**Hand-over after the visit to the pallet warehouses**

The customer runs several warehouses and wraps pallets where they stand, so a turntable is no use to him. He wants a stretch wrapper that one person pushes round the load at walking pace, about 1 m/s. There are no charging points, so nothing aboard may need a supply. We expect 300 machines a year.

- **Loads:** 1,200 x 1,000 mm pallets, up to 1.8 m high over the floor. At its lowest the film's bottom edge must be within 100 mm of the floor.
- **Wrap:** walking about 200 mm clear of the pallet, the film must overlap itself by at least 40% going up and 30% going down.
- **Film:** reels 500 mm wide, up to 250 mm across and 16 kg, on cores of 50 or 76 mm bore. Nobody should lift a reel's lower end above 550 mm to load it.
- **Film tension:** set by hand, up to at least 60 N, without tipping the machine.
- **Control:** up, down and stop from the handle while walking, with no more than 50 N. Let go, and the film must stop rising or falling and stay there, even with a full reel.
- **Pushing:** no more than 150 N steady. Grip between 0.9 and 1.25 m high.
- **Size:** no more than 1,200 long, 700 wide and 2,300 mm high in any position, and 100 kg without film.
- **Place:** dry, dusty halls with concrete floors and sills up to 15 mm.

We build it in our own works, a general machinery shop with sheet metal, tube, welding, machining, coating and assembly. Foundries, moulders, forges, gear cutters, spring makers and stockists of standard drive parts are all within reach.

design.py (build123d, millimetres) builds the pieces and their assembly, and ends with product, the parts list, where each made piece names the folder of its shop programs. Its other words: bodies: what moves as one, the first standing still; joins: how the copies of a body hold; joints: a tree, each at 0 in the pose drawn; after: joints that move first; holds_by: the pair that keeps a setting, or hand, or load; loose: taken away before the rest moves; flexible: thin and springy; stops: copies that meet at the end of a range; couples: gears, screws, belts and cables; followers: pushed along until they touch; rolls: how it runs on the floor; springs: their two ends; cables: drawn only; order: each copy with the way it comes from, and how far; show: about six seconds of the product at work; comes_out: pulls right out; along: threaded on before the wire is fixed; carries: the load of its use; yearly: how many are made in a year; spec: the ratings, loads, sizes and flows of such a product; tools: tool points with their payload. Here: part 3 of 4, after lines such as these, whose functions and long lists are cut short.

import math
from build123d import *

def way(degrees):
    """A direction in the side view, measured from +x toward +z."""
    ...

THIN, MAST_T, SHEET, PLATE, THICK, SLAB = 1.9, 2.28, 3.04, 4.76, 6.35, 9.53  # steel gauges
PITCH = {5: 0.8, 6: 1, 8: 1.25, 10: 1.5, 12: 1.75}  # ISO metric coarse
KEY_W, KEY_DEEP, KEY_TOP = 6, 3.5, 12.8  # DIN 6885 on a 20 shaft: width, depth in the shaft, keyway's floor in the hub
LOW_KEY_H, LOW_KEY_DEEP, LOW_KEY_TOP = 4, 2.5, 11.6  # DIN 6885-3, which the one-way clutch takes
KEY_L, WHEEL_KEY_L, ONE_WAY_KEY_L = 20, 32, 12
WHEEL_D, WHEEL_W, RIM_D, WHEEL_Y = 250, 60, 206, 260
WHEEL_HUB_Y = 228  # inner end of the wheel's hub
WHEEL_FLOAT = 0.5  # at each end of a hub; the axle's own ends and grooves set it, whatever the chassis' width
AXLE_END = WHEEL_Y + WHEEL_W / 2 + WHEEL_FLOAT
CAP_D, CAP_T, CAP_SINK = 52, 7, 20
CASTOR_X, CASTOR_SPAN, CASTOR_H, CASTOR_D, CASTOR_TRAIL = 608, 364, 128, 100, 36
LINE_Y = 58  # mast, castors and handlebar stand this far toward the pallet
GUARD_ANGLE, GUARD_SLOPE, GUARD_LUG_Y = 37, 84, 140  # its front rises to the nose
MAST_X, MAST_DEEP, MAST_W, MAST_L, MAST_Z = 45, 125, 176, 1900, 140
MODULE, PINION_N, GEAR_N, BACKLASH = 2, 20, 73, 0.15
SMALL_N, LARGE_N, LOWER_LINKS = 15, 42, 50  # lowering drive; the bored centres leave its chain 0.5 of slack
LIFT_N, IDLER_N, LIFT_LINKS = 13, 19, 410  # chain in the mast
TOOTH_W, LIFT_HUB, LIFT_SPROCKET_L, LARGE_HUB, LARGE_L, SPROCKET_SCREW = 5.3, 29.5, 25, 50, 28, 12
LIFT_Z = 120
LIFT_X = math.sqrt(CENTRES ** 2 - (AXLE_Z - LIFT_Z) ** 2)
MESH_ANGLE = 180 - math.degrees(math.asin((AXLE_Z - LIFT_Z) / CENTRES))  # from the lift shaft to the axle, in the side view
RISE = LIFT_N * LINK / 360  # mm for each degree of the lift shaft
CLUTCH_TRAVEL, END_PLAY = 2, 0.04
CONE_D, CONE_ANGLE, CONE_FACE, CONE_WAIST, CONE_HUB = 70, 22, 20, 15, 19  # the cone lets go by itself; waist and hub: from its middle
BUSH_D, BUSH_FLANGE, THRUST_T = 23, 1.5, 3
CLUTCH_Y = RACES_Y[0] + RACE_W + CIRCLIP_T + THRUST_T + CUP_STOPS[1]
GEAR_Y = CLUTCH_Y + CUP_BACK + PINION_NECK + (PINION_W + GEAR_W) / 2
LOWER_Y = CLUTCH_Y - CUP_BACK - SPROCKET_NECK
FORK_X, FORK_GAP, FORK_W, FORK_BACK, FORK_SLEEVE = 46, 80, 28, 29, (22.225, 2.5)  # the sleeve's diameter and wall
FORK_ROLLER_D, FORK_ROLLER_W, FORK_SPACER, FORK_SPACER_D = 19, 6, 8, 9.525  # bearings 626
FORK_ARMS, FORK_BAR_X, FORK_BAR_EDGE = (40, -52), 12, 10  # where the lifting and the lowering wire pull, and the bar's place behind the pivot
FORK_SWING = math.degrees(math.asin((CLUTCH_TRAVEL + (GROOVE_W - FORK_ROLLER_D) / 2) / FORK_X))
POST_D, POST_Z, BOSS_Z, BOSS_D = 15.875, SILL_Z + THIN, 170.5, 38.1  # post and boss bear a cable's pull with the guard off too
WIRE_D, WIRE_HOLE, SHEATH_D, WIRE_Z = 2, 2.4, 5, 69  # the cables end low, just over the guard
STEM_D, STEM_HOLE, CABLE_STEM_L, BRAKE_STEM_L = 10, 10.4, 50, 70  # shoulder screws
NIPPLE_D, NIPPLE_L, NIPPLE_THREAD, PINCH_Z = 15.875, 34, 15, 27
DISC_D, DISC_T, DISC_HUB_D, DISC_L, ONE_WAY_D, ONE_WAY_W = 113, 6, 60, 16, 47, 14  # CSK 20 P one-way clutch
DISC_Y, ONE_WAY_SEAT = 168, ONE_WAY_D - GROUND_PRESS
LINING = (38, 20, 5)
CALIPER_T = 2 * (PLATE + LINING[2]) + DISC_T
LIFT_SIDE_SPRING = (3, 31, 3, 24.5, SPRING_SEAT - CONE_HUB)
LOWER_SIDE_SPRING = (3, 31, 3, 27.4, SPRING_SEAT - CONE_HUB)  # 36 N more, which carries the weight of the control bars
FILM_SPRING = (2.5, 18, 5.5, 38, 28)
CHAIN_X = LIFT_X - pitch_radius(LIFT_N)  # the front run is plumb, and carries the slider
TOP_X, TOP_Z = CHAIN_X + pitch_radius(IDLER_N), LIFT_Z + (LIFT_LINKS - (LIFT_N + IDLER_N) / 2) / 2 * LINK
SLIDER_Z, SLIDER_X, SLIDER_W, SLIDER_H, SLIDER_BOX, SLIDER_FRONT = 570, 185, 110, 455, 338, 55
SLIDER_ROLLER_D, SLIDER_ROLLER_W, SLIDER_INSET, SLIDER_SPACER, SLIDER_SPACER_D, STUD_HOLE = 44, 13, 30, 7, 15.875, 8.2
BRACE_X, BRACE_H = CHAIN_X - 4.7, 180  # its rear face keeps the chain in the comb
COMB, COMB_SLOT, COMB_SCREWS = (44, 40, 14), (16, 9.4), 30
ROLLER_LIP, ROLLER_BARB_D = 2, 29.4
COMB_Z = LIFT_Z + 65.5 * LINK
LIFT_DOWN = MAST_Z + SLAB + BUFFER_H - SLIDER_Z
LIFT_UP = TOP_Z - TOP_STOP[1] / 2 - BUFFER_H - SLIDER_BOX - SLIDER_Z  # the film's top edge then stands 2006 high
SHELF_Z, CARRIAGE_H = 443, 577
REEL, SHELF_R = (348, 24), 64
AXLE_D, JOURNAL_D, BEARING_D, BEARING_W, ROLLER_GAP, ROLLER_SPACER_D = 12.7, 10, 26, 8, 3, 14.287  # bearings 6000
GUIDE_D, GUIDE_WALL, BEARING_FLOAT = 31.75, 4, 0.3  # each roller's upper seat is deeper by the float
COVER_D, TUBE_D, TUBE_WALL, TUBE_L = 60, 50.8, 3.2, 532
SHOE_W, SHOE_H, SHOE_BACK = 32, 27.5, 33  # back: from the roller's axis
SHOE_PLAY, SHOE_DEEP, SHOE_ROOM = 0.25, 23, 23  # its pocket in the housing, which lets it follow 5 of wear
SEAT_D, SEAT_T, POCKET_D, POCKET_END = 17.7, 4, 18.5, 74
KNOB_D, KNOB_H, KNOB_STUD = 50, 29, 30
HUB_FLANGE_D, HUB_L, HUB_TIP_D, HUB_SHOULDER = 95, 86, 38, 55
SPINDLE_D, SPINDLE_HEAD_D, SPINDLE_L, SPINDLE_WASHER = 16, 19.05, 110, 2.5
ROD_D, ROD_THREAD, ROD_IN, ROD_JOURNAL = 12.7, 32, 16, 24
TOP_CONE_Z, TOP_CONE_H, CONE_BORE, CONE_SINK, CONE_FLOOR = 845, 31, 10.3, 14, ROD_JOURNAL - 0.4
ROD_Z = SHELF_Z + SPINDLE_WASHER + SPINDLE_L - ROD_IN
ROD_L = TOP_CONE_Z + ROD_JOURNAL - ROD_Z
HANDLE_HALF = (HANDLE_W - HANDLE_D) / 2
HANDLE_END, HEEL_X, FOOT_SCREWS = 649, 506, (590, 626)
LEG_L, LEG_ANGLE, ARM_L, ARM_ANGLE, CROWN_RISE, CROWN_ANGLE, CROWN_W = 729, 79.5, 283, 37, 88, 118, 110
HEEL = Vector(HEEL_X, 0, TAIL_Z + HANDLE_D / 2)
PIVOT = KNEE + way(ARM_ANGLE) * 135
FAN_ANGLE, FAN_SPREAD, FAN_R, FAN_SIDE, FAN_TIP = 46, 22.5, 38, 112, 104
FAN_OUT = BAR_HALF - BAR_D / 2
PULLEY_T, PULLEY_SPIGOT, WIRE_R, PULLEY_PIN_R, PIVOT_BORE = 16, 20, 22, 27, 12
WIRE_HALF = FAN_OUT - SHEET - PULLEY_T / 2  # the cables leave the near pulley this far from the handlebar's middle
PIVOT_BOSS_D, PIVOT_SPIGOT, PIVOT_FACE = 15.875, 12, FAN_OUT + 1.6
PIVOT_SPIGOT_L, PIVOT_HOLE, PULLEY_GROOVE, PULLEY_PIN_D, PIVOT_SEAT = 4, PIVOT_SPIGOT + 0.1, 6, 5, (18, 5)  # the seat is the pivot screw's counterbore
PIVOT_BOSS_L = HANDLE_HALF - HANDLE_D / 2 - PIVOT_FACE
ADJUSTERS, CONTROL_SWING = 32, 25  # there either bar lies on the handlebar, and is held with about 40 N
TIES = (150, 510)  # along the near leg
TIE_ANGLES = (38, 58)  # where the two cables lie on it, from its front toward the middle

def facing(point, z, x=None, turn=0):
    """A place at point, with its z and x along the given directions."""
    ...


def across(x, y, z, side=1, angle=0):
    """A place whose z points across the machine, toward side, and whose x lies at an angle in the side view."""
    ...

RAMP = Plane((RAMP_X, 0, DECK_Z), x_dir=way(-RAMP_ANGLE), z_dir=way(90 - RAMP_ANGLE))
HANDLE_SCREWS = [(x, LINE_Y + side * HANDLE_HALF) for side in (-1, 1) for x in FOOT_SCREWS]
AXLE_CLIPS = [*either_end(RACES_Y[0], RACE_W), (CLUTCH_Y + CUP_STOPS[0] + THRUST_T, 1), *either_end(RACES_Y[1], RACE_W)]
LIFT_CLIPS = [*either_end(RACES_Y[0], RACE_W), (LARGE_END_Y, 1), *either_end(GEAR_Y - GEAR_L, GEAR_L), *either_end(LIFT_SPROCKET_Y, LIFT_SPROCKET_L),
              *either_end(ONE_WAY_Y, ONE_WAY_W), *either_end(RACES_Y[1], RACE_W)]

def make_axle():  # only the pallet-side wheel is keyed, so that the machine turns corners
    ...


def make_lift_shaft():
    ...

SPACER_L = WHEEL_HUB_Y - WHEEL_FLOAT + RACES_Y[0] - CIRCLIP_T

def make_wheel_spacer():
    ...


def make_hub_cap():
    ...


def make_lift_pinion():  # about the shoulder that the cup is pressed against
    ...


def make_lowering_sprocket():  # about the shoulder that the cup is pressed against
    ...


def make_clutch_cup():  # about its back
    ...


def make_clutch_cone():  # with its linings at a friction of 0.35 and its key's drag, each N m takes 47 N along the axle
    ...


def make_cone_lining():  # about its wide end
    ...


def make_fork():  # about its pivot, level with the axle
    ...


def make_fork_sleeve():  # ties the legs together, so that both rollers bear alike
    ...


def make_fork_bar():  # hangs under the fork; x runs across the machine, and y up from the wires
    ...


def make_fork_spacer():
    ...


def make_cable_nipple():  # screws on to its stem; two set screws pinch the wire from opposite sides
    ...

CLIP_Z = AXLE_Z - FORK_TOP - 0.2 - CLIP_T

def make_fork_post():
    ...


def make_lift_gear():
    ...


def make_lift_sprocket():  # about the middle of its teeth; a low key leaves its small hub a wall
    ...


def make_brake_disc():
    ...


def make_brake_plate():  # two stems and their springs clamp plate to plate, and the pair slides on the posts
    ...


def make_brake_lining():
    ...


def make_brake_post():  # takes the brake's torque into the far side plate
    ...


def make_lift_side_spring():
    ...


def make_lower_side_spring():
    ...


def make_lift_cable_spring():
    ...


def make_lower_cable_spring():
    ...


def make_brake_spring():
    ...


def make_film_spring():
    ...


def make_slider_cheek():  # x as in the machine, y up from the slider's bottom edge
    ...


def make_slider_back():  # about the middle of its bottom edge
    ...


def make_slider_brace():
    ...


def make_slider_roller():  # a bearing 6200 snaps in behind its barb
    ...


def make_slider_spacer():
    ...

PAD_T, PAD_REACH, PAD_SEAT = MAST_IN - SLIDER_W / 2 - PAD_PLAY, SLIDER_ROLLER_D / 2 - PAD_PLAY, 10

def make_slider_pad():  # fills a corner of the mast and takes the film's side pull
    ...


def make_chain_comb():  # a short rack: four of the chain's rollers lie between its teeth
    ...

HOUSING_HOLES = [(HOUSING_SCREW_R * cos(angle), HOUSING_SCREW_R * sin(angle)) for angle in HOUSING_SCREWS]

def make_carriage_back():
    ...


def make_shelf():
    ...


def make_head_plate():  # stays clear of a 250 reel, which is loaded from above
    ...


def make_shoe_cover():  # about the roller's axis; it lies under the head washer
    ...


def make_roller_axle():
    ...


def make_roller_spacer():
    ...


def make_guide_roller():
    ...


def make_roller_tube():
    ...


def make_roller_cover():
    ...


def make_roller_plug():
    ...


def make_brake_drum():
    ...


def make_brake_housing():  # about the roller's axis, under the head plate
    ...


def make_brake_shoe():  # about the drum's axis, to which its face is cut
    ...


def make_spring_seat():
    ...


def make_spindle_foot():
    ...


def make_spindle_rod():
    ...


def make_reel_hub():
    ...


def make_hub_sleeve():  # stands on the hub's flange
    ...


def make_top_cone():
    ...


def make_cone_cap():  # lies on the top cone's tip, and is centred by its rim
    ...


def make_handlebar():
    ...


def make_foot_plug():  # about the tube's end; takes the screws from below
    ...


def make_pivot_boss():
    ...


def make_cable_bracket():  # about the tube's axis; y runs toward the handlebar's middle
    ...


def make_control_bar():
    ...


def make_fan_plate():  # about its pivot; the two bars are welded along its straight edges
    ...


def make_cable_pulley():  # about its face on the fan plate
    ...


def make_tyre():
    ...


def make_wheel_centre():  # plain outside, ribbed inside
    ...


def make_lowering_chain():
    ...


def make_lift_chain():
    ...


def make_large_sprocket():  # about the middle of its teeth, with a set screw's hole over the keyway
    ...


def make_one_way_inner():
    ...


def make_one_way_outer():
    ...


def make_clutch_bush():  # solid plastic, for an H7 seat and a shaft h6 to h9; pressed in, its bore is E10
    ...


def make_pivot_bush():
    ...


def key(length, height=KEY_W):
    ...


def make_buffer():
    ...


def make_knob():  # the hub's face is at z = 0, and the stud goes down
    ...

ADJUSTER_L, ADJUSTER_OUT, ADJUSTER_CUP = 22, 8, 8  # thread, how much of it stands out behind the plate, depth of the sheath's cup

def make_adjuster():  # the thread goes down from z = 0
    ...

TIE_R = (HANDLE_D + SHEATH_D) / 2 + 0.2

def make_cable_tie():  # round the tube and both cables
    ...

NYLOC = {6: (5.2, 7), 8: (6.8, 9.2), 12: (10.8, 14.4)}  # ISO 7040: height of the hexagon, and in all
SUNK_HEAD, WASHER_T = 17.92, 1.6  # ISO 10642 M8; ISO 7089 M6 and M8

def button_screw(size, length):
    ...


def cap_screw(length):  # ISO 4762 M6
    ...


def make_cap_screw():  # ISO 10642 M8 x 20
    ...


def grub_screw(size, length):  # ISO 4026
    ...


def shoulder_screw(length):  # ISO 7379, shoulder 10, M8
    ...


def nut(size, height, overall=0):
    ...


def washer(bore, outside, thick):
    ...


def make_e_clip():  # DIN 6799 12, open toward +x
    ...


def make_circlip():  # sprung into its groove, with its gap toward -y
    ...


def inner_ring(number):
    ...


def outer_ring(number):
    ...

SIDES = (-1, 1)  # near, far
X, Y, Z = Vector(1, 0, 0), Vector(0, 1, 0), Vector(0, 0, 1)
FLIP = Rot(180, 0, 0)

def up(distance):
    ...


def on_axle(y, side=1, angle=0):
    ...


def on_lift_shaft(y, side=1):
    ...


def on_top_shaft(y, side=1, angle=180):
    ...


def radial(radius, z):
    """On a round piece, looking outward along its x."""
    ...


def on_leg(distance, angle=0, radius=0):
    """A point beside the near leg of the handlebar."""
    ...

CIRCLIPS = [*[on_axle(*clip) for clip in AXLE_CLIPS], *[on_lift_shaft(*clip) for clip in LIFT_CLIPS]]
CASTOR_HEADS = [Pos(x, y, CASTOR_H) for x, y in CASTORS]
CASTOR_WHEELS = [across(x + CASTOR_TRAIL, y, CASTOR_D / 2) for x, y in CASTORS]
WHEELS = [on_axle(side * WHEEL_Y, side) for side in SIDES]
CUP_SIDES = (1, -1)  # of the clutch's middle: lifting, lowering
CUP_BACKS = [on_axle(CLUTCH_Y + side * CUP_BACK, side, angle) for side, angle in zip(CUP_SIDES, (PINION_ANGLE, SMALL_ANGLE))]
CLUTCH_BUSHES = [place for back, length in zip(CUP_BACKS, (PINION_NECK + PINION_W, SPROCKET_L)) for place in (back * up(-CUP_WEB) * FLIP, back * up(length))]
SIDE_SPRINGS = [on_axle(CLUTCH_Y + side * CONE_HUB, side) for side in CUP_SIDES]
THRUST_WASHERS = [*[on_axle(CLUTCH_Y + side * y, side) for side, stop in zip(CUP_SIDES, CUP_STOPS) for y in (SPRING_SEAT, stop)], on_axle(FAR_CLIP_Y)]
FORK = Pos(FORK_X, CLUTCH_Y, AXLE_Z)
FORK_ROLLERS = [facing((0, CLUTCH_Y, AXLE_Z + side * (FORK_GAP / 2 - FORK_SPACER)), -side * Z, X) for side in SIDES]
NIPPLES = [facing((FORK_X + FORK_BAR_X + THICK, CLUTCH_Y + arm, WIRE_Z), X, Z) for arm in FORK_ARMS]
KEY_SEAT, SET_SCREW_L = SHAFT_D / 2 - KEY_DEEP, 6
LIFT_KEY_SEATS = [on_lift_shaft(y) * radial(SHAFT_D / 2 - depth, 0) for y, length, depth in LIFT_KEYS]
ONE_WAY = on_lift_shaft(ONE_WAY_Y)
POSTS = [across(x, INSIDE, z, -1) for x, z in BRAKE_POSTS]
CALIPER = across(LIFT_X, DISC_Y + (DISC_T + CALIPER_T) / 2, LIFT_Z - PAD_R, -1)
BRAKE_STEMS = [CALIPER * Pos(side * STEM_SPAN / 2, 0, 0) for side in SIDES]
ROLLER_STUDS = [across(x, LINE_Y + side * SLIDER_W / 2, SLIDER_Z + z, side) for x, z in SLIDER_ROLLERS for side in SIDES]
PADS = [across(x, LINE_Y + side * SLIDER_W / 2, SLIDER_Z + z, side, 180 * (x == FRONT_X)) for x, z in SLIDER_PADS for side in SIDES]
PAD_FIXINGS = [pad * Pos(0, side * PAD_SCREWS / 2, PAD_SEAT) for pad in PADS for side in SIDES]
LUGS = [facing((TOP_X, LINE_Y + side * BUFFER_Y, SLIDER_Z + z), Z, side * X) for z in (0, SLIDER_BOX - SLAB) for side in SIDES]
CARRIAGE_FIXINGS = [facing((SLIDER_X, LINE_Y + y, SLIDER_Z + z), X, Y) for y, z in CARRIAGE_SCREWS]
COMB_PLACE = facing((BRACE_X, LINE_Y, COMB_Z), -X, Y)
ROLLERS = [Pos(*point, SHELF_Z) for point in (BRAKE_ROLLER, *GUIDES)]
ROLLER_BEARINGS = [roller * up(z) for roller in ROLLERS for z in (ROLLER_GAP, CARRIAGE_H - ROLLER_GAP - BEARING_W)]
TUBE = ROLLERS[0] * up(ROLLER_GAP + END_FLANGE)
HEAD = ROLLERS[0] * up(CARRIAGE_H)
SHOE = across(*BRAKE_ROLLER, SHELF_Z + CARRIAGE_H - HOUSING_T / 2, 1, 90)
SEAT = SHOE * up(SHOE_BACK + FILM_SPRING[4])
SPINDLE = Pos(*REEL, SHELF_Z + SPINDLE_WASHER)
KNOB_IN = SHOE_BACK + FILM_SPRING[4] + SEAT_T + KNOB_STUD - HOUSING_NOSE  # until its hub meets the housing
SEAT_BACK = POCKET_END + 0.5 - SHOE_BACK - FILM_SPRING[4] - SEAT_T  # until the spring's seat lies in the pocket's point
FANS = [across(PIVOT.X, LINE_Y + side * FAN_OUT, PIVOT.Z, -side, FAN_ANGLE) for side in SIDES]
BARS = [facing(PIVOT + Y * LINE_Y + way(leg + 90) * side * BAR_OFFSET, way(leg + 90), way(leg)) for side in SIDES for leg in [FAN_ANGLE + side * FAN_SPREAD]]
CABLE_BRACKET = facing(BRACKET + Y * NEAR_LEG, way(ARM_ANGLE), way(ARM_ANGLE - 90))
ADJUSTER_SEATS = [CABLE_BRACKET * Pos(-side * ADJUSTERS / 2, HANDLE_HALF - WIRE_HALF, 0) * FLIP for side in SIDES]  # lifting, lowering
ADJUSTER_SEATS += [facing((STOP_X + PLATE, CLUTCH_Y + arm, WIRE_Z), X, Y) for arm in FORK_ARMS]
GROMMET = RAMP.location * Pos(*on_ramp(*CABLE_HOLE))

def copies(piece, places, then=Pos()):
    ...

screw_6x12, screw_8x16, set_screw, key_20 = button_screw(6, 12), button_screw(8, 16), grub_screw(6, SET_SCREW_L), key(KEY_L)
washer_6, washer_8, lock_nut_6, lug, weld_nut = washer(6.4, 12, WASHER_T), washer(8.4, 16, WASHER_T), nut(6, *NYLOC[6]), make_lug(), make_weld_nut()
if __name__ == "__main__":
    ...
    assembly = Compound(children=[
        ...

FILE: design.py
        *copies(make_circlip(), CIRCLIPS),  # Circlip
        on_axle(0) * make_axle(),  # Axle-1
        on_axle(WHEEL_Y) * radial(KEY_SEAT, 0) * key(WHEEL_KEY_L),  # Wheel key-1
        on_axle(CLUTCH_Y) * radial(KEY_SEAT, 0) * key_20,  # Cone key-1
        *copies(make_wheel_centre(), WHEELS),  # Wheel centre
        *copies(make_tyre(), WHEELS),  # Tyre
        *copies(make_wheel_spacer(), WHEELS, up(WHEEL_HUB_Y - WHEEL_Y - WHEEL_FLOAT - SPACER_L)),  # Wheel spacer
        *copies(make_hub_cap(), WHEELS, up(AXLE_END - WHEEL_Y)),  # Hub cap
        *copies(make_cap_screw(), WHEELS, up(AXLE_END - WHEEL_Y + CAP_T - (CAP_SINK - SUNK_HEAD) / 2)),  # Hub cap screw
        on_axle(CLUTCH_Y) * make_clutch_cone(),  # Clutch cone-1
        *copies(make_cone_lining(), [on_axle(CLUTCH_Y + side * CONE_WAIST, side) for side in CUP_SIDES]),  # Cone lining
        *copies(make_clutch_cup(), CUP_BACKS, FLIP),  # Clutch cup
        CUP_BACKS[0] * make_lift_pinion(),  # Lift pinion-1
        CUP_BACKS[1] * make_lowering_sprocket(),  # Lowering sprocket-1
        *copies(make_clutch_bush(), CLUTCH_BUSHES),  # Clutch bush
        *copies(washer(21, 37, THRUST_T), THRUST_WASHERS),  # Thrust washer
        SIDE_SPRINGS[0] * make_lift_side_spring(),  # Lift side spring-1
        SIDE_SPRINGS[1] * make_lower_side_spring(),  # Lowering side spring-1
        FORK * make_fork(),  # Fork-1
        FORK * up(-FORK_GAP / 2) * make_fork_sleeve(),  # Fork sleeve-1
        facing((FORK_X + FORK_BAR_X, CLUTCH_Y, WIRE_Z), X, Y) * make_fork_bar(),  # Fork bar-1
        *copies(inner_ring(626), FORK_ROLLERS),  # Fork roller inner
        *copies(outer_ring(626), FORK_ROLLERS),  # Fork roller outer
        *copies(make_fork_spacer(), FORK_ROLLERS, FLIP),  # Fork spacer
        *copies(cap_screw(30), FORK_ROLLERS, up(FORK_ROLLER_W)),  # Fork pin
        *copies(lock_nut_6, FORK_ROLLERS, up(-FORK_SPACER - PLATE) * FLIP),  # Fork nut
        Pos(FORK_X, CLUTCH_Y, POST_Z) * make_fork_post(),  # Fork post-1
        Pos(FORK_X, CLUTCH_Y, CLIP_Z) * make_e_clip(),  # Fork clip-1
        *copies(make_cable_nipple(), NIPPLES),  # Cable nipple
        *copies(set_screw, [nipple * Rot(0, 0, turn) for nipple in NIPPLES for turn in (0, 180)], radial(WIRE_D / 2 + SET_SCREW_L, PINCH_Z)),  # Pinch screw
        *copies(shoulder_screw(CABLE_STEM_L), NIPPLES, FLIP),  # Cable stem
        NIPPLES[0] * up(-CABLE_STEM_L) * make_lift_cable_spring(),  # Lift cable spring-1
        NIPPLES[1] * up(-CABLE_STEM_L) * make_lower_cable_spring(),  # Lowering cable spring-1

        on_lift_shaft(0) * make_lift_shaft(),  # Lift shaft-1
        *copies(key_20, LIFT_KEY_SEATS[:2]),  # Lift key
        LIFT_KEY_SEATS[2] * key(KEY_L, LOW_KEY_H),  # Sprocket key-1
        LIFT_KEY_SEATS[3] * key(ONE_WAY_KEY_L, LOW_KEY_H),  # One-way key-1
        on_lift_shaft(GEAR_Y, -1) * make_lift_gear(),  # Lift gear-1
        on_lift_shaft(LOWER_Y) * make_large_sprocket(),  # Large sprocket-1
        on_lift_shaft(LINE_Y, -1) * make_lift_sprocket(),  # Lift sprocket-1
        on_lift_shaft(LOWER_Y) * radial(KEY_SEAT + KEY_W + SET_SCREW_L, SPROCKET_SCREW) * set_screw,  # Hub screw-1
        across(LIFT_X, LOWER_Y, LIFT_Z, -1, MESH_ANGLE) * make_lowering_chain(),  # Lowering chain-1
        across(LIFT_X, LINE_Y, LIFT_Z, -1, math.degrees(math.atan2(TOP_Z - LIFT_Z, TOP_X - LIFT_X))) * make_lift_chain(),  # Lift chain-1
        ONE_WAY * make_one_way_inner(),  # One-way inner ring-1
        ONE_WAY * make_one_way_outer(),  # One-way outer ring-1
        on_lift_shaft(DISC_Y) * make_brake_disc(),  # Brake disc-1
        *copies(make_brake_post(), POSTS),  # Brake post
        *copies(screw_8x16, POSTS, up(-PLATE) * FLIP),  # Brake post screw
        *copies(make_brake_plate(), [CALIPER, CALIPER * up(CALIPER_T - PLATE)]),  # Brake plate
        *copies(make_brake_lining(), [CALIPER * up(PLATE), CALIPER * up(PLATE + LINING[2] + DISC_T)]),  # Brake lining
        *copies(make_brake_spring(), BRAKE_STEMS, up(CALIPER_T)),  # Brake spring
        *copies(shoulder_screw(BRAKE_STEM_L), BRAKE_STEMS),  # Brake stem
        *copies(washer_8, BRAKE_STEMS, FLIP),  # Stem washer
        *copies(nut(8, *NYLOC[8]), BRAKE_STEMS, FLIP * up(WASHER_T)),  # Stem nut

        facing((SLIDER_X, LINE_Y, SLIDER_Z), X, Y) * make_slider_back(),  # Slider back-1
        *copies(make_slider_cheek(), [across(0, LINE_Y + y, SLIDER_Z, -1) for y in (PLATE - SLIDER_W / 2, SLIDER_W / 2)]),  # Slider cheek
        facing((BRACE_X, LINE_Y, COMB_Z), X, Y) * make_slider_brace(),  # Slider brace-1
        *copies(weld_nut, CARRIAGE_FIXINGS, up(-PLATE) * FLIP),  # Weld nut
        *copies(lug, LUGS),  # Buffer lug
        *copies(make_buffer(), [*[place * FLIP for place in LUGS[:2]], *[place * up(SLAB) for place in LUGS[2:]]]),  # Buffer
        COMB_PLACE * make_chain_comb(),  # Chain comb-1
        *copies(cap_screw(20), [COMB_PLACE * Pos(side * COMB_SCREWS / 2, 0, -COMB[2]) for side in SIDES], FLIP),  # Comb screw
        *copies(shoulder_screw(16), ROLLER_STUDS),  # Roller stud
        *copies(nut(8, 6.8), ROLLER_STUDS, up(-PLATE) * FLIP),  # Stud nut
        *copies(make_slider_spacer(), ROLLER_STUDS),  # Slider spacer
        *copies(inner_ring(6200), ROLLER_STUDS, up(SLIDER_SPACER)),  # Slider bearing inner
        *copies(outer_ring(6200), ROLLER_STUDS, up(SLIDER_SPACER)),  # Slider bearing outer
        *copies(make_slider_roller(), ROLLER_STUDS, up(SLIDER_SPACER - ROLLER_LIP)),  # Slider roller
        *copies(make_slider_pad(), PADS),  # Slider pad
        *copies(washer_6, PAD_FIXINGS),  # Pad washer
        *copies(cap_screw(25), PAD_FIXINGS, up(WASHER_T)),  # Pad screw
        *copies(lock_nut_6, PAD_FIXINGS, up(-PAD_SEAT - PLATE) * FLIP),  # Pad nut

        up(SHELF_Z) * make_carriage_back(),  # Carriage back-1
        up(SHELF_Z) * make_shelf(),  # Shelf-1
        up(SHELF_Z + CARRIAGE_H) * make_head_plate(),  # Head plate-1
        *copies(button_screw(8, 20), [place * up(SHEET + PLATE * (k > 1)) for k, place in enumerate(CARRIAGE_FIXINGS)]),  # Carriage screw
        *copies(make_roller_axle(), ROLLERS),  # Roller axle
        *copies(make_roller_spacer(), [roller * up(z) for roller in ROLLERS for z in (0, CARRIAGE_H - ROLLER_GAP)]),  # Roller spacer
        *copies(inner_ring(6000), ROLLER_BEARINGS),  # Roller bearing inner
        *copies(outer_ring(6000), ROLLER_BEARINGS),  # Roller bearing outer
        *copies(screw_6x12, ROLLERS, up(-PLATE) * FLIP),  # Lower axle screw
        *copies(screw_6x12, ROLLERS[1:], up(CARRIAGE_H + PLATE)),  # Upper axle screw
        HEAD * up(PLATE) * make_shoe_cover(),  # Shoe cover-1
        HEAD * up(PLATE + THIN) * washer(6.4, 30, 1.5),  # Head washer-1
        HEAD * up(PLATE + THIN + 1.5) * button_screw(6, 16),  # Head screw-1
        *copies(make_guide_roller(), ROLLERS[1:], up(ROLLER_GAP)),  # Guide roller
        TUBE * make_roller_tube(),  # Roller tube-1
        TUBE * make_roller_cover(),  # Roller cover-1
        TUBE * FLIP * make_roller_plug(),  # Roller plug-1
        TUBE * up(TUBE_L) * make_brake_drum(),  # Brake drum-1
        HEAD * make_brake_housing(),  # Brake housing-1
        *copies(screw_6x12, [HEAD * Pos(x, y, PLATE) for x, y in HOUSING_HOLES]),  # Housing screw
        HEAD * up(-SHOE_DEEP) * make_brake_shoe(),  # Brake shoe-1
        SHOE * up(SHOE_BACK) * make_film_spring(),  # Film spring-1
        SEAT * make_spring_seat(),  # Spring seat-1
        SEAT * up(SEAT_T + KNOB_STUD) * make_knob(),  # Brake knob-1
        SPINDLE * up(-SPINDLE_WASHER) * washer(10.5, 30, SPINDLE_WASHER),  # Hub washer-1
        SPINDLE * make_spindle_foot(),  # Spindle foot-1
        SPINDLE * up(-SPINDLE_WASHER - PLATE) * FLIP * button_screw(10, 20),  # Spindle screw-1
        SPINDLE * make_reel_hub(),  # Reel hub-1
        SPINDLE * make_hub_sleeve(),  # Hub sleeve-1
        Pos(*REEL, ROD_Z) * make_spindle_rod(),  # Spindle rod-1
        SPINDLE * up(SPINDLE_L) * nut(12, 10.8),  # Spindle nut-1
        Pos(*REEL, TOP_CONE_Z) * make_top_cone(),  # Top cone-1
        Pos(*REEL, TOP_CONE_Z) * make_cone_cap(),  # Cone cap-1
        Pos(*REEL, TOP_CONE_Z + ROD_JOURNAL) * washer_6,  # Cone washer-1
        Pos(*REEL, TOP_CONE_Z + ROD_JOURNAL + WASHER_T) * screw_6x12,  # Cone screw-1

        Pos(0, LINE_Y, 0) * make_handlebar(),  # Handlebar-1
        *copies(make_foot_plug(), [facing((HANDLE_END, LINE_Y + side * HANDLE_HALF, HEEL.Z), X, Z) for side in SIDES]),  # Foot plug
        *copies(button_screw(8, 25), [Pos(x, y, CASTOR_H) for x, y in HANDLE_SCREWS], FLIP),  # Handlebar screw
        *copies(make_pivot_boss(), FANS, up(FAN_OUT - PIVOT_FACE - PIVOT_BOSS_L)),  # Pivot boss
        CABLE_BRACKET * make_cable_bracket(),  # Cable bracket-1
        *copies(make_fan_plate(), FANS),  # Fan plate
        *copies(make_control_bar(), BARS),  # Control bar
        *copies(make_cable_pulley(), FANS, up(SHEET)),  # Cable pulley
        *copies(make_pivot_bush(), FANS, FLIP),  # Pivot bush
        *copies(shoulder_screw(16), FANS, up(FAN_OUT - PIVOT_FACE)),  # Pivot screw

        FANS[0] * Pos(PULLEY_PIN_R, 0, SHEET + PULLEY_T) * grub_screw(PULLEY_PIN_D, PULLEY_T),  # Cable pin-1
        *copies(make_adjuster(), ADJUSTER_SEATS, up(ADJUSTER_OUT)),  # Cable adjuster
        *copies(nut(6, 3), ADJUSTER_SEATS),  # Adjuster nut
        *copies(make_cable_tie(), [facing(on_leg(distance), -way(LEG_ANGLE), way(LEG_ANGLE + 90)) for distance in TIES]),  # Cable tie
    ])


# ---------------------------------------------------------------- the product

YELLOW, GREY, BLACK, ZINC = "#f2c400 paint", "#77756f paint", "black paint", "zinc steel"
S235, C45, FREE_CUTTING, ALUMINIUM, ACETAL = "mild steel S235", "steel C45", "free-cutting steel 11SMnPb30", "aluminium 6061-T6", "acetal (POM)"
S355, ALLOY = "structural steel S355", "alloy steel 42CrMo4"  # the alloy steel is used as sold, hardened and tempered


def made(material, finish, *names):
    return {name: {"folder": name.lower().replace(" ", "_"), "material": material, "finish": finish} for name in names}


def standard(size, *names, **more):
    return {name: {"bought": size, **more} for name in names}


def bought(what, material, finish, grams, *threads):
    return {"bought": what, "material": material, "finish": finish, "grams": grams, **({"threads": list(threads)} if threads else {})}


def thread(male, size, start, end):
    """A thread along z, or between two points."""
    start, end = ((0, 0, at) if isinstance(at, (int, float)) else at for at in (start, end))
    return {"male": male, "d": size, "pitch": PITCH[size], "from": start, "to": end}


def each(name, count, first=1):
    return [f"{name}-{first + k}" for k in range(count)]


def hinge(name, on, place, axis, **more):
    return {"name": name, "type": "hinge", "on": on, "moves": name, "at": place.position, "axis": axis, **more}


def put(names, direction=None, travel=0, **more):
    return {"put": [names] if isinstance(names, str) else names, **({"from": direction, "travel": travel} if direction else {}), **more}


def clip(k, side):
    """A circlip is opened, and led along its shaft from that side."""
    return put(f"Circlip-{k}", side * Y, AXLE_END - side * CIRCLIPS[k - 1].position.Y + 5)


def group(name, *steps):
    return {"group": name, "steps": list(steps)}


def spring(name, place, length, first, second):
    return {"copy": name, "from": [first, place.position], "to": [second, (place * up(length)).position]}


def sheath(k):
    """The way of the lifting (0) or lowering (1) cable, from its adjuster on the handlebar to the one by the fork."""
    top, end = ADJUSTER_SEATS[k] * up(ADJUSTER_OUT + 3), ADJUSTER_SEATS[k + 2] * up(ADJUSTER_OUT + 3)
    down, hole = -way(LEG_ANGLE), (GROMMET * Pos(0, CUP_SIDES[k] * (SHEATH_D / 2 + 0.2), 0)).position
    return [["frame", point, direction] for point, direction in [
        (top.position, -way(ARM_ANGLE)), (top.position - way(ARM_ANGLE) * (ADJUSTER_CUP + 2), -way(ARM_ANGLE)),
        *[(on_leg(distance, TIE_ANGLES[1 - k], TIE_R), down) for distance in (TIES[1] + 5, TIES[1] - 5, TIES[0] + 5, TIES[0] - 5)],
        (hole + RAMP.z_dir * 5, -RAMP.z_dir), (hole - RAMP.z_dir * 8, -RAMP.z_dir), ((395, hole.Y, WIRE_Z), -X), ((300, hole.Y, WIRE_Z), -X),
        (end.position + X * (ADJUSTER_CUP + 2), -X), (end.position, -X)]]


def wire(k):
    """The inner wire: from the pin, a quarter turn round the pulley, through its sheath and into the nipple on the fork."""
    side, middle = SIDES[k], PIVOT + Y * (LINE_Y - WIRE_HALF)
    wrap = [["control", middle + way(angle) * WIRE_R, way(angle + side * 90)] for angle in (FAN_ANGLE + side * 25, ARM_ANGLE + side * 60, ARM_ANGLE + side * 90)]
    return [*wrap, ["frame", (ADJUSTER_SEATS[k] * up(ADJUSTER_OUT - ADJUSTER_L - 2)).position, -way(ARM_ANGLE)], *sheath(k),
            ["frame", (ADJUSTER_SEATS[k + 2] * up(ADJUSTER_OUT - ADJUSTER_L - 2)).position, -X], *[["fork", (NIPPLES[k] * up(z)).position, -X] for z in (NIPPLE_L + 1, PINCH_Z - 5)]]


RACE = "self-aligning ball bearing 2204-2RS, 20 x 47 x 18"
WHEEL = "solid wheel 250 x 60, bore 20 with keyway, rubber on nylon, 295 kg"
CASTOR = "swivel castor 100 x 32, bolt hole 12.2, grey rubber, 80 kg"
IDLER = f"idler sprocket 06B-1, {IDLER_N} teeth, on a sealed ball bearing, bore 5/8 inch"
ONE_WAY_CLUTCH = "one-way sprag clutch with ball bearing CSK 20 P, 20 x 47 x 14, 50 N m"
SHOULDER_SCREW = bought("shoulder screw 10 x 16, M8, ISO 7379, 12.9", "steel", "blackened steel", 24.1, thread(True, 8, -2.8, -13))
WELD_NUT = bought("hexagon weld nut M8, DIN 929", S235, BLACK, 6.3, thread(False, 8, -0.9, 6.5))
KEY = bought("parallel key DIN6885 A 6 x 6 x 20, steel C45", C45, "steel", 5.29)
LIFT_CIRCLIPS = each("Circlip", len(LIFT_CLIPS), len(AXLE_CLIPS) + 1)
GEARING = PINION_N / GEAR_N
PER_LIFT = 1 / RISE / GEARING  # degrees of the wheel for each mm of lift
SHOW_DOWN, SHOW_UP = 390, 1440


def wrapping(up_by, down_by):
    """Where the joints stand after the operator has walked the carriage up and down by so many mm in all."""
    walked = math.radians(up_by * PER_LIFT + down_by / RISE * LARGE_N / SMALL_N) * WHEEL_D / 2
    film, height = 0.75 * walked, up_by - down_by  # the pallet's girth is about 0.75 of a lap

    def turns(length, diameter):
        return math.degrees(2 * length / diameter)

    return {"roll": walked, "pinion": height * PER_LIFT, "brake disc": -down_by / RISE, "reel hub": turns(film, 230), "top cone": turns(film, 230), "brake roller": turns(film, COVER_D),
            "guide roller 1": -turns(film, GUIDE_D), "guide roller 2": -turns(film, GUIDE_D),
            **{f"slider roller {k + 1}": -SIDES[k // 2] * turns(height, SLIDER_ROLLER_D) for k in range(4)}}


product = {
    "name": "Hand-pushed pallet stretch wrapper",
    "yearly": 300,
    "pieces": {
        **made(S235, YELLOW, "Near side", "Far side", "Deck", "Beam floor", "Tail rib", "Bulkhead", "Mast seat", "Fork boss", "Cable stop", "Guard", "Hub cap",
               "Fan plate", "Cable pulley"),
        **made(S355, YELLOW, "Well wall", "Tail doubler", "Control bar"),
        **made(S235, GREY, "Mast", "Mast foot", "Handlebar", "Foot plug", "Pivot boss", "Cable bracket"),
        **made(S235, BLACK, "Slider back", "Slider cheek", "Slider brace", "Buffer lug", "Carriage back", "Shelf", "Head plate", "Shoe cover"),
        "Guard lug": {"folder": "buffer_lug", "material": S235, "finish": YELLOW},
        **made(S235, ZINC, "Tension block", "Fork", "Fork sleeve", "Fork bar", "Brake plate", "Bearing keeper"),
        **made(C45, "blackened steel", "Axle", "Lift shaft", "Lift pinion", "Lift gear", "Lowering sprocket", "Lift sprocket", "Clutch cup", "Brake disc"),
        **made(ALLOY, "blackened steel", "Top shaft", "Chain comb", "Spindle rod"),
        **made(FREE_CUTTING, ZINC, "Wheel spacer", "Fork post", "Fork spacer", "Cable nipple", "Brake post", "Slider spacer", "Roller axle", "Roller spacer", "Spring seat"),
        **made(FREE_CUTTING, "blackened steel", "Spindle foot", "Brake drum"),
        **made("cast iron", "cast iron", "Clutch cone"),
        **made(ALUMINIUM, "#1e1e20 anodised", "Guide roller", "Brake housing"),
        **made(ALUMINIUM, "aluminium", "Roller tube", "Roller plug", "Bearing housing", "Top stop"),
        **made(ACETAL, "black plastic", "Slider roller", "Slider pad", "Reel hub", "Hub sleeve", "Top cone", "Cone cap"),
        **made("phenolic laminate", "brown plastic", "Cone lining", "Brake lining", "Brake shoe"),
        **made("rubber NBR", "black rubber", "Roller cover"),
        **made("spring steel", "steel", "Lift side spring", "Lowering side spring", "Lift cable spring", "Lowering cable spring", "Brake spring", "Film spring"),
        **standard("ISO7380 M6x12", "Guard screw", "Keeper screw", "Block screw", "Lower axle screw", "Upper axle screw", "Housing screw", "Cone screw", finish=ZINC),
        **standard("ISO7380 M6x16", "Head screw", finish=ZINC),
        **standard("ISO7380 M8x20", "Carriage screw", finish="blackened steel"),
        **standard("ISO7380 M8x16", "Top shaft screw", "Brake post screw", finish=ZINC),
        **standard("ISO7380 M8x25", "Handlebar screw", finish=ZINC),
        **standard("ISO7380 M10x20", "Spindle screw"),
        **standard("ISO7380 M10x25", "Bearing screw", finish=ZINC),
        **standard("ISO4762 M6x20", "Comb screw"),
        **standard("ISO4762 M6x25", "Pad screw"),
        **standard("ISO4762 M6x30", "Fork pin"),
        **standard("ISO10642 M8x20", "Hub cap screw", finish=YELLOW),
        **standard("ISO4026 M6x6", "Top stop screw", "Hub screw", "Pinch screw"),
        **standard("ISO4026 M5x16", "Cable pin"),
        **standard("ISO4017 M6x50", "Tension bolt"),
        **standard("ISO4017 M8x25", "Mast bolt"),
        **standard("ISO4017 M12x35", "Castor bolt"),
        **standard("ISO4035 M6", "Adjuster nut"),
        **standard("ISO4032 M6", "Tension nut"),
        **standard("ISO4032 M8", "Stud nut"),
        **standard("ISO4032 M12", "Spindle nut", finish="blackened steel"),
        **standard("ISO7040 M6", "Fork nut", "Pad nut"),
        **standard("ISO7040 M8", "Stem nut"),
        **standard("ISO7040 M12", "Castor nut"),
        **standard("CLINCH M6", "Clinch nut"),
        **standard("ISO7089 M6", "Cone washer", "Pad washer"),
        **standard("ISO7089 M8", "Top shaft washer", "Mast washer", "Stem washer"),
        **standard("ISO7089 M20", "Thrust washer"),
        **standard("DIN6799 12", "Fork clip"),
        **standard("BEARING 626", "Fork roller inner", "Fork roller outer"),
        **standard("BEARING 6200", "Slider bearing inner", "Slider bearing outer"),
        **standard("BEARING 6000", "Roller bearing inner", "Roller bearing outer"),
        "Roller stud": SHOULDER_SCREW,
        "Pivot screw": SHOULDER_SCREW,
        "Cable stem": {**SHOULDER_SCREW, "bought": "shoulder screw 10 x 50, M8, ISO 7379, 12.9", "grams": 45.1},
        "Brake stem": {**SHOULDER_SCREW, "bought": "shoulder screw 10 x 70, M8, ISO 7379, 12.9", "grams": 57.4},
        "Cone key": KEY,
        "Lift key": KEY,
        "Wheel key": bought("parallel key 6 x 6 x 32, round ends, DIN 6885", C45, "steel", 8.7),
        "Sprocket key": bought("low parallel key 6 x 4 x 20, round ends, DIN 6885-3", C45, "steel", 3.5),
        "One-way key": bought("low parallel key 6 x 4 x 12, round ends, DIN 6885-3", C45, "steel", 2),
        "Circlip": bought("shaft circlip DIN 471 20 x 1.2, groove 19 x 1.3", "spring steel", "blackened spring steel", 1.308),
        "Weld nut": WELD_NUT,
        "Seat nut": {**WELD_NUT, "finish": YELLOW},
        "Head washer": bought("large or penny washer M6, 30 x 1.5, zinc steel", ZINC, ZINC, 7.9),
        "Hub washer": bought("large or penny washer ISO7093 M10, 30 x 2.5, zinc steel", ZINC, ZINC, 12.2),
        "Bearing ring": bought(RACE, "steel", "steel", 40),
        "Bearing outer ring": bought(RACE, "steel", "steel", 100),
        "Wheel centre": bought(WHEEL, "PA6", "#8d8d8d plastic", 650),
        "Tyre": bought(WHEEL, "rubber", "#2b2b2d rubber", 1200),
        "Castor head": bought(CASTOR, ZINC, ZINC, 62),
        "Braked castor fork": bought(CASTOR, ZINC, ZINC, 218),
        "Castor fork": bought(CASTOR, ZINC, ZINC, 155),
        "Castor wheel": bought(CASTOR, "rubber", "#55565a rubber", 230),
        "Idler": bought(IDLER, "steel", "blackened steel", 120),
        "Idler ring": bought(IDLER, "steel", "steel", 35),
        "One-way inner ring": bought(ONE_WAY_CLUTCH, "steel", "steel", 42),
        "One-way outer ring": bought(ONE_WAY_CLUTCH, "steel", "steel", 78),
        "Large sprocket": bought("hub sprocket 06B-1, 42 teeth, finished bore 20 with keyway and set screw hole", "steel", "blackened steel", 790,
                                 thread(False, 6, (LARGE_HUB / 2, 0, SPROCKET_SCREW), (KEY_TOP, 0, SPROCKET_SCREW))),
        "Lowering chain": bought(f"roller chain 06B-1, {LOWER_LINKS} pitches with a connecting link", "steel", "steel", 195),
        "Lift chain": bought(f"roller chain 06B-1, {LIFT_LINKS} pitches with a connecting link", "steel", "steel", 1601),
        "Clutch bush": bought("flanged plain bush 20 x 23 x 11.5, flange 30, plastic with solid lubricant, bore E10", "PA6", "dark grey plastic", 2.3),
        "Pivot bush": bought("flanged PTFE-lined plain bush 10 x 12 x 12, flange 18", "steel", "steel", 4.2),
        "Buffer": bought("rubber stop buffer 25 x 20 with an M6 x 10 stud", "rubber", "black rubber", 21, thread(True, 6, 0, -10)),
        "Brake knob": bought("fluted clamping knob 50, M10 x 30 stud", "PA6", "black plastic", 68, thread(True, 10, 0, -KNOB_STUD)),
        "Cable adjuster": bought("Bowden cable adjuster M6 x 22 for a 5 sheath", ZINC, ZINC, 7, thread(True, 6, 0, -ADJUSTER_L)),
        "Grommet": bought("rubber grommet 16 x 13 for a 3 mm panel", "rubber", "black rubber", 1),
        "Cable tie": {**bought("nylon cable tie, 3.6 wide, round a 40 bundle", "PA6", "black plastic", 1), "flexible": True},
    },
    # The holding brake floats on its posts and the film brake's shoe slides in its pocket, by no more than their wear, and a cable's stem draws out
    # by 4 to 6 once the cone is seated; they stand with what carries them
    "bodies": {
        "frame": [],
        "axle": ["Axle-1", "Wheel key-1", "Cone key-1", "Wheel centre-2", "Tyre-2", *each("Bearing ring", 2), *each("Circlip", len(AXLE_CLIPS)), *each("Wheel spacer", 2), *each("Hub cap", 2), *each("Hub cap screw", 2),
                 *each("Thrust washer", 5), "Lift side spring-1", "Lowering side spring-1"],
        "free wheel": ["Wheel centre-1", "Tyre-1"],
        "clutch": ["Clutch cone-1", *each("Cone lining", 2)],
        "pinion": ["Lift pinion-1", "Clutch cup-1", "Clutch bush-1", "Clutch bush-2"],
        "lowering sprocket": ["Lowering sprocket-1", "Clutch cup-2", "Clutch bush-3", "Clutch bush-4"],
        "fork": ["Fork-1", "Fork sleeve-1", "Fork bar-1", *each("Fork roller inner", 2), *each("Fork spacer", 2), *each("Fork pin", 2), *each("Fork nut", 2),
                 *each("Cable nipple", 2), *each("Pinch screw", 4), *each("Cable stem", 2), "Lift cable spring-1", "Lowering cable spring-1"],
        **{f"fork roller {k}": [f"Fork roller outer-{k}"] for k in (1, 2)},
        "lift shaft": ["Lift shaft-1", *each("Lift key", 2), "Sprocket key-1", "One-way key-1", "Lift gear-1", "Large sprocket-1", "Lift sprocket-1", "Hub screw-1", *each("Bearing ring", 2, 3),
                       *LIFT_CIRCLIPS, "One-way inner ring-1"],
        "brake disc": ["Brake disc-1", "One-way outer ring-1"],
        "idler": ["Idler-1"],
        "carriage": ["Slider back-1", *each("Slider cheek", 2), "Slider brace-1", *each("Weld nut", 4), *each("Buffer lug", 4), *each("Buffer", 4), "Chain comb-1", *each("Comb screw", 2), *each("Roller stud", 4), *each("Stud nut", 4),
                     *each("Slider spacer", 4), *each("Slider bearing inner", 4), *each("Slider pad", 4), *each("Pad washer", 8), *each("Pad screw", 8), *each("Pad nut", 8),
                     "Carriage back-1", "Shelf-1", "Head plate-1", *each("Carriage screw", 4), *each("Roller axle", 3), *each("Roller spacer", 6), *each("Roller bearing inner", 6),
                     *each("Lower axle screw", 3), *each("Upper axle screw", 2), "Shoe cover-1", "Head washer-1", "Head screw-1", "Brake housing-1", *each("Housing screw", 4), "Brake shoe-1", "Film spring-1",
                     "Hub washer-1", "Spindle foot-1", "Spindle screw-1", "Spindle rod-1", "Spindle nut-1", "Cone washer-1", "Cone screw-1"],
        **{f"slider roller {k}": [f"Slider roller-{k}", f"Slider bearing outer-{k}"] for k in (1, 2, 3, 4)},
        "brake roller": ["Roller tube-1", "Roller cover-1", "Roller plug-1", "Brake drum-1", *each("Roller bearing outer", 2)],
        **{f"guide roller {k}": [f"Guide roller-{k}", f"Roller bearing outer-{2 * k + 1}", f"Roller bearing outer-{2 * k + 2}"] for k in (1, 2)},
        "knob": ["Brake knob-1"],
        "spring seat": ["Spring seat-1"],
        "reel hub": ["Reel hub-1"],
        "hub sleeve": ["Hub sleeve-1"],
        "top cone": ["Top cone-1"],
        "cone cap": ["Cone cap-1"],
        "control": [*each("Fan plate", 2), *each("Control bar", 2), *each("Cable pulley", 2), *each("Pivot bush", 2), "Cable pin-1"],
        "castor 1": ["Braked castor fork-1"],
        "castor 2": ["Castor fork-1"],
        **{f"castor wheel {k}": [f"Castor wheel-{k}"] for k in (1, 2)},
    },
    "joins": [
        *[[name, "Deck-1", "weld"] for name in ("Near side-1", "Far side-1", "Well wall-1", "Tail rib-1", "Tail doubler-1", "Bulkhead-1", "Mast seat-1", "Fork boss-1", "Cable stop-1", "Guard lug-1")],
        *[[name, "Bulkhead-1", "weld"] for name in ("Far side-1", "Well wall-1", "Mast seat-1")],
        *[[name, plate, "weld"] for name in ("Near side-1", "Well wall-1") for plate in ("Beam floor-1", "Tail rib-1", "Tail doubler-1")],
        *[[name, "Mast seat-1", "weld"] for name in ("Far side-1", "Fork boss-1")],
        ["Cable stop-1", "Beam floor-1", "weld"],
        *[[name, "Mast seat-1", "weld"] for name in each("Seat nut", 6)],
        ["Mast foot-1", "Mast-1", "weld"],
        *[[name, "Fork-1", "weld"] for name in ("Fork sleeve-1", "Fork bar-1")],
        *[[name, "Handlebar-1", "weld"] for name in (*each("Foot plug", 2), *each("Pivot boss", 2), "Cable bracket-1")],
        *[[bar, fan, "weld"] for bar in each("Control bar", 2) for fan in each("Fan plate", 2)],
        *[[f"Cable pulley-{k}", f"Fan plate-{k}", "weld"] for k in (1, 2)],
        *[[name, cheek, "weld"] for name in ("Slider back-1", "Slider brace-1") for cheek in each("Slider cheek", 2)],
        *[[name, cheek, "weld"] for name, cheek in zip(each("Buffer lug", 4), each("Slider cheek", 2) * 2)],
        *[[name, "Slider back-1", "weld"] for name in each("Weld nut", 4)],
        ["Shelf-1", "Carriage back-1", "weld"],
        *[[name, "Bulkhead-1", "press"] for name in each("Clinch nut", 2)],
        *[[f"Pivot bush-{k}", f"Cable pulley-{k}", "press"] for k in (1, 2)],
        *[[name, "Lift pinion-1", "press"] for name in ("Clutch cup-1", "Clutch bush-1", "Clutch bush-2")],
        *[[name, "Lowering sprocket-1", "press"] for name in ("Clutch cup-2", "Clutch bush-3", "Clutch bush-4")],
        ["One-way outer ring-1", "Brake disc-1", "press"],
        *[[name, "Clutch cone-1", "glue"] for name in each("Cone lining", 2)],
        *[[f"Brake lining-{k}", f"Brake plate-{k}", "glue"] for k in (1, 2)],
        *[[f"Slider bearing outer-{k}", f"Slider roller-{k}", "snap"] for k in (1, 2, 3, 4)],
        *[[bearing, seat, "press"] for bearing, seat in zip(each("Roller bearing outer", 6), ("Roller plug-1", "Brake drum-1", *["Guide roller-1"] * 2, *["Guide roller-2"] * 2))],
        ["Roller plug-1", "Roller tube-1", "press"],
        ["Brake drum-1", "Roller tube-1", "press"],
        ["Roller cover-1", "Roller tube-1", "glue"],
        ["Fork clip-1", "Fork post-1", "snap"],
        *[[name, "Axle-1", "snap"] for name in each("Circlip", len(AXLE_CLIPS))],
        *[[name, "Lift shaft-1", "snap"] for name in LIFT_CIRCLIPS],
        ["Grommet-1", "Deck-1", "snap"],
        *[[name, "Handlebar-1", "tie"] for name in each("Cable tie", 2)],
    ],
    "joints": [
        hinge("axle", "frame", on_axle(0), -Y),
        hinge("free wheel", "frame", WHEELS[0], -Y),
        hinge("control", "frame", FANS[0], -Y, range=[-CONTROL_SWING, CONTROL_SWING], holds_by="hand"),
        hinge("fork", "frame", FORK, -Z, range=[-FORK_SWING, FORK_SWING]),
        *[hinge(f"fork roller {k + 1}", "fork", roller, Z) for k, roller in enumerate(FORK_ROLLERS)],
        {"name": "clutch", "type": "slide", "on": "axle", "moves": "clutch", "at": on_axle(CLUTCH_Y).position, "axis": Y, "range": [-CLUTCH_TRAVEL, CLUTCH_TRAVEL]},
        hinge("pinion", "frame", CUP_BACKS[0], -Y, range=[LIFT_DOWN * PER_LIFT, LIFT_UP * PER_LIFT]),
        hinge("lift shaft", "frame", on_lift_shaft(0), Y),
        hinge("lowering sprocket", "frame", CUP_BACKS[1], Y),
        hinge("idler", "frame", on_top_shaft(0), Y),
        hinge("brake disc", "frame", ONE_WAY, Y, holds_by=["Brake lining-2", "Brake disc-1"]),
        # The one-way clutch, fitted to run free going up, hands the carriage's weight on to the disc brake
        {"name": "lift", "type": "slide", "on": "frame", "moves": "carriage", "at": (CHAIN_X, LINE_Y, COMB_Z), "axis": Z, "range": [LIFT_DOWN, LIFT_UP],
         "holds_by": ["One-way inner ring-1", "One-way outer ring-1"]},
        *[hinge(f"slider roller {k + 1}", "carriage", stud * up(SLIDER_SPACER), Y) for k, stud in enumerate(ROLLER_STUDS)],
        hinge("brake roller", "carriage", ROLLERS[0], Z),
        *[hinge(f"guide roller {k}", "carriage", ROLLERS[k], Z) for k in (1, 2)],
        {"name": "knob", "type": "screw", "on": "carriage", "moves": "knob", "at": SEAT.position, "axis": -Y, "pitch": PITCH[10], "range": [360 * (KNOB_IN - KNOB_STUD) / PITCH[10], 360 * KNOB_IN / PITCH[10]], "comes_out": True},
        {"name": "spring seat", "type": "slide", "on": "carriage", "moves": "spring seat", "at": SEAT.position, "axis": -Y, "range": [-SEAT_BACK, KNOB_IN]},
        hinge("reel hub", "carriage", SPINDLE, Z),
        hinge("top cone", "carriage", Pos(*REEL, TOP_CONE_Z), Z),
        # For a 50 core the cap is lifted off, and then the sleeve, over the top cone
        {"name": "cone cap", "type": "slide", "on": "top cone", "moves": "cone cap", "at": (*REEL, TOP_CONE_Z), "axis": Z, "range": [0, 2 * HUB_L], "loose": True},
        {"name": "hub sleeve", "type": "slide", "on": "reel hub", "moves": "hub sleeve", "at": SPINDLE.position, "axis": Z, "range": [0, ROD_Z + ROD_L - SHELF_Z], "loose": True, "after": {"cone cap": 2 * HUB_L}},
        *[hinge(f"castor {k + 1}", "frame", head, Z) for k, head in enumerate(CASTOR_HEADS)],
        *[hinge(f"castor wheel {k + 1}", f"castor {k + 1}", wheel, -Y) for k, wheel in enumerate(CASTOR_WHEELS)],
    ],
    "stops": [
        {"joint": "lift", "at": LIFT_DOWN, "between": ["Buffer-1", "Mast foot-1"]},
        {"joint": "lift", "at": LIFT_UP, "between": ["Buffer-3", "Top stop-1"]},
        {"joint": "clutch", "at": CLUTCH_TRAVEL, "between": ["Cone lining-1", "Clutch cup-1"]},
        {"joint": "clutch", "at": -CLUTCH_TRAVEL, "between": ["Cone lining-2", "Clutch cup-2"]},
        {"joint": "control", "at": CONTROL_SWING, "between": ["Control bar-1", "Handlebar-1"]},
        {"joint": "control", "at": -CONTROL_SWING, "between": ["Control bar-2", "Handlebar-1"]},
    ],
    "couples": [
        {"follows": "fork", "drive": "control", "ratio": FORK_SWING / CONTROL_SWING, "cable": True},
        {"follows": "clutch", "drive": "fork", "ratio": CLUTCH_TRAVEL / FORK_SWING, "between": ["Clutch cone-1", "Fork roller outer-1"]},
        {"follows": "lift shaft", "drive": "pinion", "ratio": GEARING, "between": ["Lift gear-1", "Lift pinion-1"]},
        {"follows": "lowering sprocket", "drive": "lift shaft", "between": ["Lowering sprocket-1", "Large sprocket-1"], "belt": "Lowering chain-1"},
        {"follows": "idler", "drive": "lift shaft", "ratio": LIFT_N / IDLER_N, "between": ["Idler-1", "Lift sprocket-1"], "belt": "Lift chain-1"},
        {"follows": "lift", "drive": "lift shaft", "ratio": RISE, "between": ["Chain comb-1", "Lift sprocket-1"], "belt": "Lift chain-1"},
    ],
    "followers": [{"joint": "spring seat", "between": ["Spring seat-1", "Brake knob-1"], "toward": -1}],
    "rolls": {"along": -X, "wheels": [["axle", "Tyre-2"], ["free wheel", "Tyre-1"], ["castor wheel 1", "Castor wheel-1"], ["castor wheel 2", "Castor wheel-2"]]},
    "springs": [
        spring("Lift side spring-1", SIDE_SPRINGS[0], LIFT_SIDE_SPRING[4], "clutch", "axle"),
        spring("Lowering side spring-1", SIDE_SPRINGS[1], LOWER_SIDE_SPRING[4], "clutch", "axle"),
        spring("Film spring-1", SHOE * up(SHOE_BACK), FILM_SPRING[4], "carriage", "spring seat"),
    ],
    # The machine has no motor, supply or electric part: these are its two Bowden cables, in PTFE-lined sheaths. The eyes on the pulley's pin are left out
    "cables": [*[{"d": SHEATH_D, "finish": "black plastic", "through": sheath(k)} for k in (0, 1)], *[{"d": WIRE_D, "finish": "steel", "through": wire(k)} for k in (0, 1)]],
    "order": [
        put("Deck-1"),
        put(["Fork boss-1", "Cable stop-1", "Well wall-1"], -Z, 200),
        put(["Tail rib-1", "Tail doubler-1"], -Z, 100),
        put("Guard lug-1", X, 30),
        group("bulkhead", put("Bulkhead-1"), put(each("Clinch nut", 2), -X, 15)),
        group("mast seat", put("Mast seat-1"), put(each("Seat nut", 6), -Z, 15)),
        put("@mast seat", -Z, 200),
        put("@bulkhead", -Z, 200),
        put("Near side-1", -Y, 60),
        put("Far side-1", Y, 120),
        put("Beam floor-1", -Z, 30),
        put("Grommet-1", RAMP.z_dir, 20),
        *[group(f"adjuster {k}", put(f"Cable adjuster-{k}"), put(f"Adjuster nut-{k}", direction, 25)) for k, direction in zip((1, 2, 3, 4), [way(ARM_ANGLE)] * 2 + [-X] * 2)],

        # The drive is built on the bench, and goes into the upturned chassis with its far housing pushed in by the bearings' float
        group("pinion", put("Lift pinion-1"), put("Clutch cup-1", -Y, 20), put("Clutch bush-1", -Y, 50), put("Clutch bush-2", Y, 20)),
        group("sprocket", put("Lowering sprocket-1"), put("Clutch cup-2", Y, 20), put("Clutch bush-3", Y, 50), put("Clutch bush-4", -Y, 20)),
        group("cone", put("Clutch cone-1"), put("Cone lining-1", Y, 30), put("Cone lining-2", -Y, 30)),
        *[group(f"fork roller {k}", put(f"Fork pin-{k}"), put([f"Fork roller inner-{k}", f"Fork roller outer-{k}"], side * Z, 35), put(f"Fork spacer-{k}", side * Z, 30)) for k, side in zip((1, 2), SIDES)],
        *[group(f"nipple {k}", put(f"Cable nipple-{k}"), put(f"Pinch screw-{2 * k - 1}", Z, 15), put(f"Pinch screw-{2 * k}", -Z, 15)) for k in (1, 2)],
        *[group(f"stem {k}", put(f"Cable stem-{k}"), put(name, X, 70)) for k, name in ((1, "Lift cable spring-1"), (2, "Lowering cable spring-1"))],
        group("fork", put("Fork-1"), put("Fork sleeve-1", -X, 80), put("Fork bar-1", -Z, 20), put(["@stem 1", "@stem 2"], -X, 30), put(["@nipple 1", "@nipple 2"], X, 20),
              *[step for k, side in zip((1, 2), SIDES) for step in (put(f"@fork roller {k}", path=[-side * Z * 17, -X * 40]), put(f"Fork nut-{k}", side * Z, 20))]),
        group("axle", put("Axle-1"), put("Cone key-1", X, 20), put("@cone", -Y, 250),
              put("Lowering side spring-1", -Y, 250), put("Thrust washer-3", -Y, 250), put("@sprocket", -Y, 250), put("Thrust washer-4", -Y, 150), clip(2, -1),
              put("Lift side spring-1", Y, 450), put("Thrust washer-1", Y, 450), put("@pinion", Y, 450), put("Thrust washer-2", Y, 400), clip(3, 1), clip(4, 1), put("@fork", X, 80)),
        group("disc", put("Brake disc-1"), put(["One-way outer ring-1", "One-way inner ring-1"], Y, 20)),
        group("lift shaft", put("Lift shaft-1"), clip(10, -1), put("Lift key-2", -X, 20), put("Lift gear-1", -Y, 200), clip(9, -1),
              clip(8, -1), put("Lift key-1", -X, 20), put("Large sprocket-1", -Y, 80), put("Hub screw-1", -X, 30), clip(7, -1),
              clip(11, 1), put("Sprocket key-1", -X, 20), put("Lift sprocket-1", Y, 200), clip(12, 1), clip(13, 1), put("One-way key-1", -X, 20), put("@disc", Y, 80), clip(14, 1), clip(15, 1)),
        *[group(f"housing {k}", put(f"Bearing housing-{k}"), *[put([f"Bearing outer ring-{n}", f"Bearing ring-{n}"], -side * Y, 25) for n in (k, k + 2)],
                *[put("Bearing keeper-1", Y, 10), put(each("Keeper screw", 2), Y, 20)] * (k == 1)) for k, side in zip((1, 2), SIDES)],
        group("drive", put("@axle"), put("@lift shaft", -way(MESH_ANGLE), 150), put("@housing 1", -Y, 110), put("@housing 2", Y, 110),
              clip(1, -1), clip(6, -1), clip(5, 1), clip(16, 1), put("Thrust washer-5", Y, 90), put("Lowering chain-1", in_place="threaded")),
        put("@drive", -Z, 220),
        put(each("Bearing screw", 3), -Y, 35), put(each("Bearing screw", 3, 4), Y, 35),
        put("Fork post-1", -Z, 160),
        put("Fork clip-1", -X, 20),
        put(["@adjuster 3", "@adjuster 4"], X, 25),
        *[group(f"pad {k}", put(f"Brake plate-{k}"), put(f"Brake lining-{k}", direction, 10)) for k, direction in ((1, -Y), (2, Y))],
        group("caliper", put(each("Brake stem", 2)), put(each("Brake spring", 2), Y, 90), put("@pad 2", Y, 50), put("@pad 1", Y, 30),
              put(each("Stem washer", 2), Y, 20), put(each("Stem nut", 2), Y, 20), put(each("Brake post", 2), Y, 40)),
        put("@caliper", -Z, 100),
        put(each("Brake post screw", 2), Y, 25),
        put("Guard-1", -Z, 120),
        put(each("Guard screw", 2), X, 20), put("Guard screw-3", -way(90 - GUARD_ANGLE), 20), put("Guard screw-4", -Z, 20),

        group("mast", put("Mast-1"), put("Mast foot-1", -Z, 20)),
        put("@mast", Z, 100),
        put(each("Mast washer", 6), Z, 10),
        put(each("Mast bolt", 6), Z, 30),
        *[group(f"roller {k}", put(f"Slider roller-{k}"), put([f"Slider bearing outer-{k}", f"Slider bearing inner-{k}"], side * Y, 20),
                put(f"Roller stud-{k}", side * Y, 40), put(f"Slider spacer-{k}", -side * Y, 30)) for k, side in zip((1, 2, 3, 4), SIDES * 2)],
        group("slider back", put("Slider back-1"), put(each("Weld nut", 4), -X, 15)),
        group("slider", put("Slider cheek-2"), put(["@slider back", "Slider brace-1", "Buffer lug-2", "Buffer lug-4"], -Y, 20), put("Slider cheek-1", -Y, 20),
              put("Buffer lug-1", -Z, 20), put("Buffer lug-3", Z, 20), put(each("Buffer", 2), -Z, 20), put(each("Buffer", 2, 3), Z, 20),
              *[step for side, (a, b) in zip(SIDES, ((1, 3), (2, 4))) for step in (
                  put([f"@roller {a}", f"@roller {b}"], side * Y, 30), put([f"Stud nut-{a}", f"Stud nut-{b}"], -side * Y, 15),
                  put([f"Slider pad-{a}", f"Slider pad-{b}"], side * Y, 20),
                  *[put([f"{name}-{2 * k - n}" for k in (a, b) for n in (0, 1)], way_in * side * Y, 40) for name, way_in in (("Pad washer", 1), ("Pad screw", 1), ("Pad nut", -1))])]),
        put("@slider", Z, MAST_L),
        group("top shaft", put("Top shaft-1"), put(["Idler-1", "Idler ring-1"], Y, 120), put("Top stop-1", -Y, 120), put("Top stop-2", Y, 120), put(each("Top stop screw", 2), X, 20)),
        put("@top shaft", Z, 120),
        *[step for k, side in ((1, -1), (2, 1)) for step in (
            group(f"tensioner {k}", put(f"Tension block-{k}"), put(f"Tension bolt-{k}", Z, 55), put(f"Tension nut-{k}", -Z, 45)), put(f"@tensioner {k}", Z, 70),
            put([f"Block screw-{2 * k - 1}", f"Block screw-{2 * k}", f"Top shaft washer-{k}"], side * Y, 20), put(f"Top shaft screw-{k}", side * Y, 25))],
        put("Lift chain-1", in_place="threaded"),
        put("Chain comb-1", X, 150),
        put(each("Comb screw", 2), X, 150),

        put("Wheel spacer-1", -Y, 90), put("Wheel spacer-2", Y, 90),
        put("Wheel key-1", X, 20),
        *[step for k, side in ((1, -1), (2, 1)) for step in (
            put([f"Wheel centre-{k}", f"Tyre-{k}"], side * Y, 80), put(f"Hub cap-{k}", side * Y, 20), put(f"Hub cap screw-{k}", side * Y, 30))],

        group("control", put("Fan plate-1"), put(each("Control bar", 2), way(FAN_ANGLE), 200), put("Fan plate-2", -Y, 20),
              *[step for k, side in ((1, -1), (2, 1)) for step in (put(f"Cable pulley-{k}", -side * Y, 20), put(f"Pivot bush-{k}", side * Y, 25))], put("Cable pin-1", Y, 25)),
        group("handlebar", put("Handlebar-1"), put(each("Foot plug", 2), X, 80), put(["Pivot boss-1", "Cable bracket-1"], Y, 30), put("Pivot boss-2", -Y, 30),
              put(["@adjuster 1", "@adjuster 2"], -way(ARM_ANGLE), 25)),
        put("@handlebar", Z, 50),
        put(each("Handlebar screw", 4), -Z, 35),
        put("@control", path=[way(FAN_ANGLE + FAN_SPREAD - 90) * 14, -way(FAN_ANGLE + FAN_SPREAD) * 225, way(FAN_ANGLE + FAN_SPREAD - 90) * 150]),
        put("Pivot screw-1", Y, 45), put("Pivot screw-2", -Y, 45),
        put(each("Cable tie", 2), in_place="tied"),
        put(["Castor head-1", "Braked castor fork-1", "Castor wheel-1"], -Z, 60),
        put(["Castor head-2", "Castor fork-1", "Castor wheel-2"], -Z, 60),
        put(each("Castor nut", 2), path=[-X * 27, -Z * 110]),
        put(each("Castor bolt", 2), Z, 45),
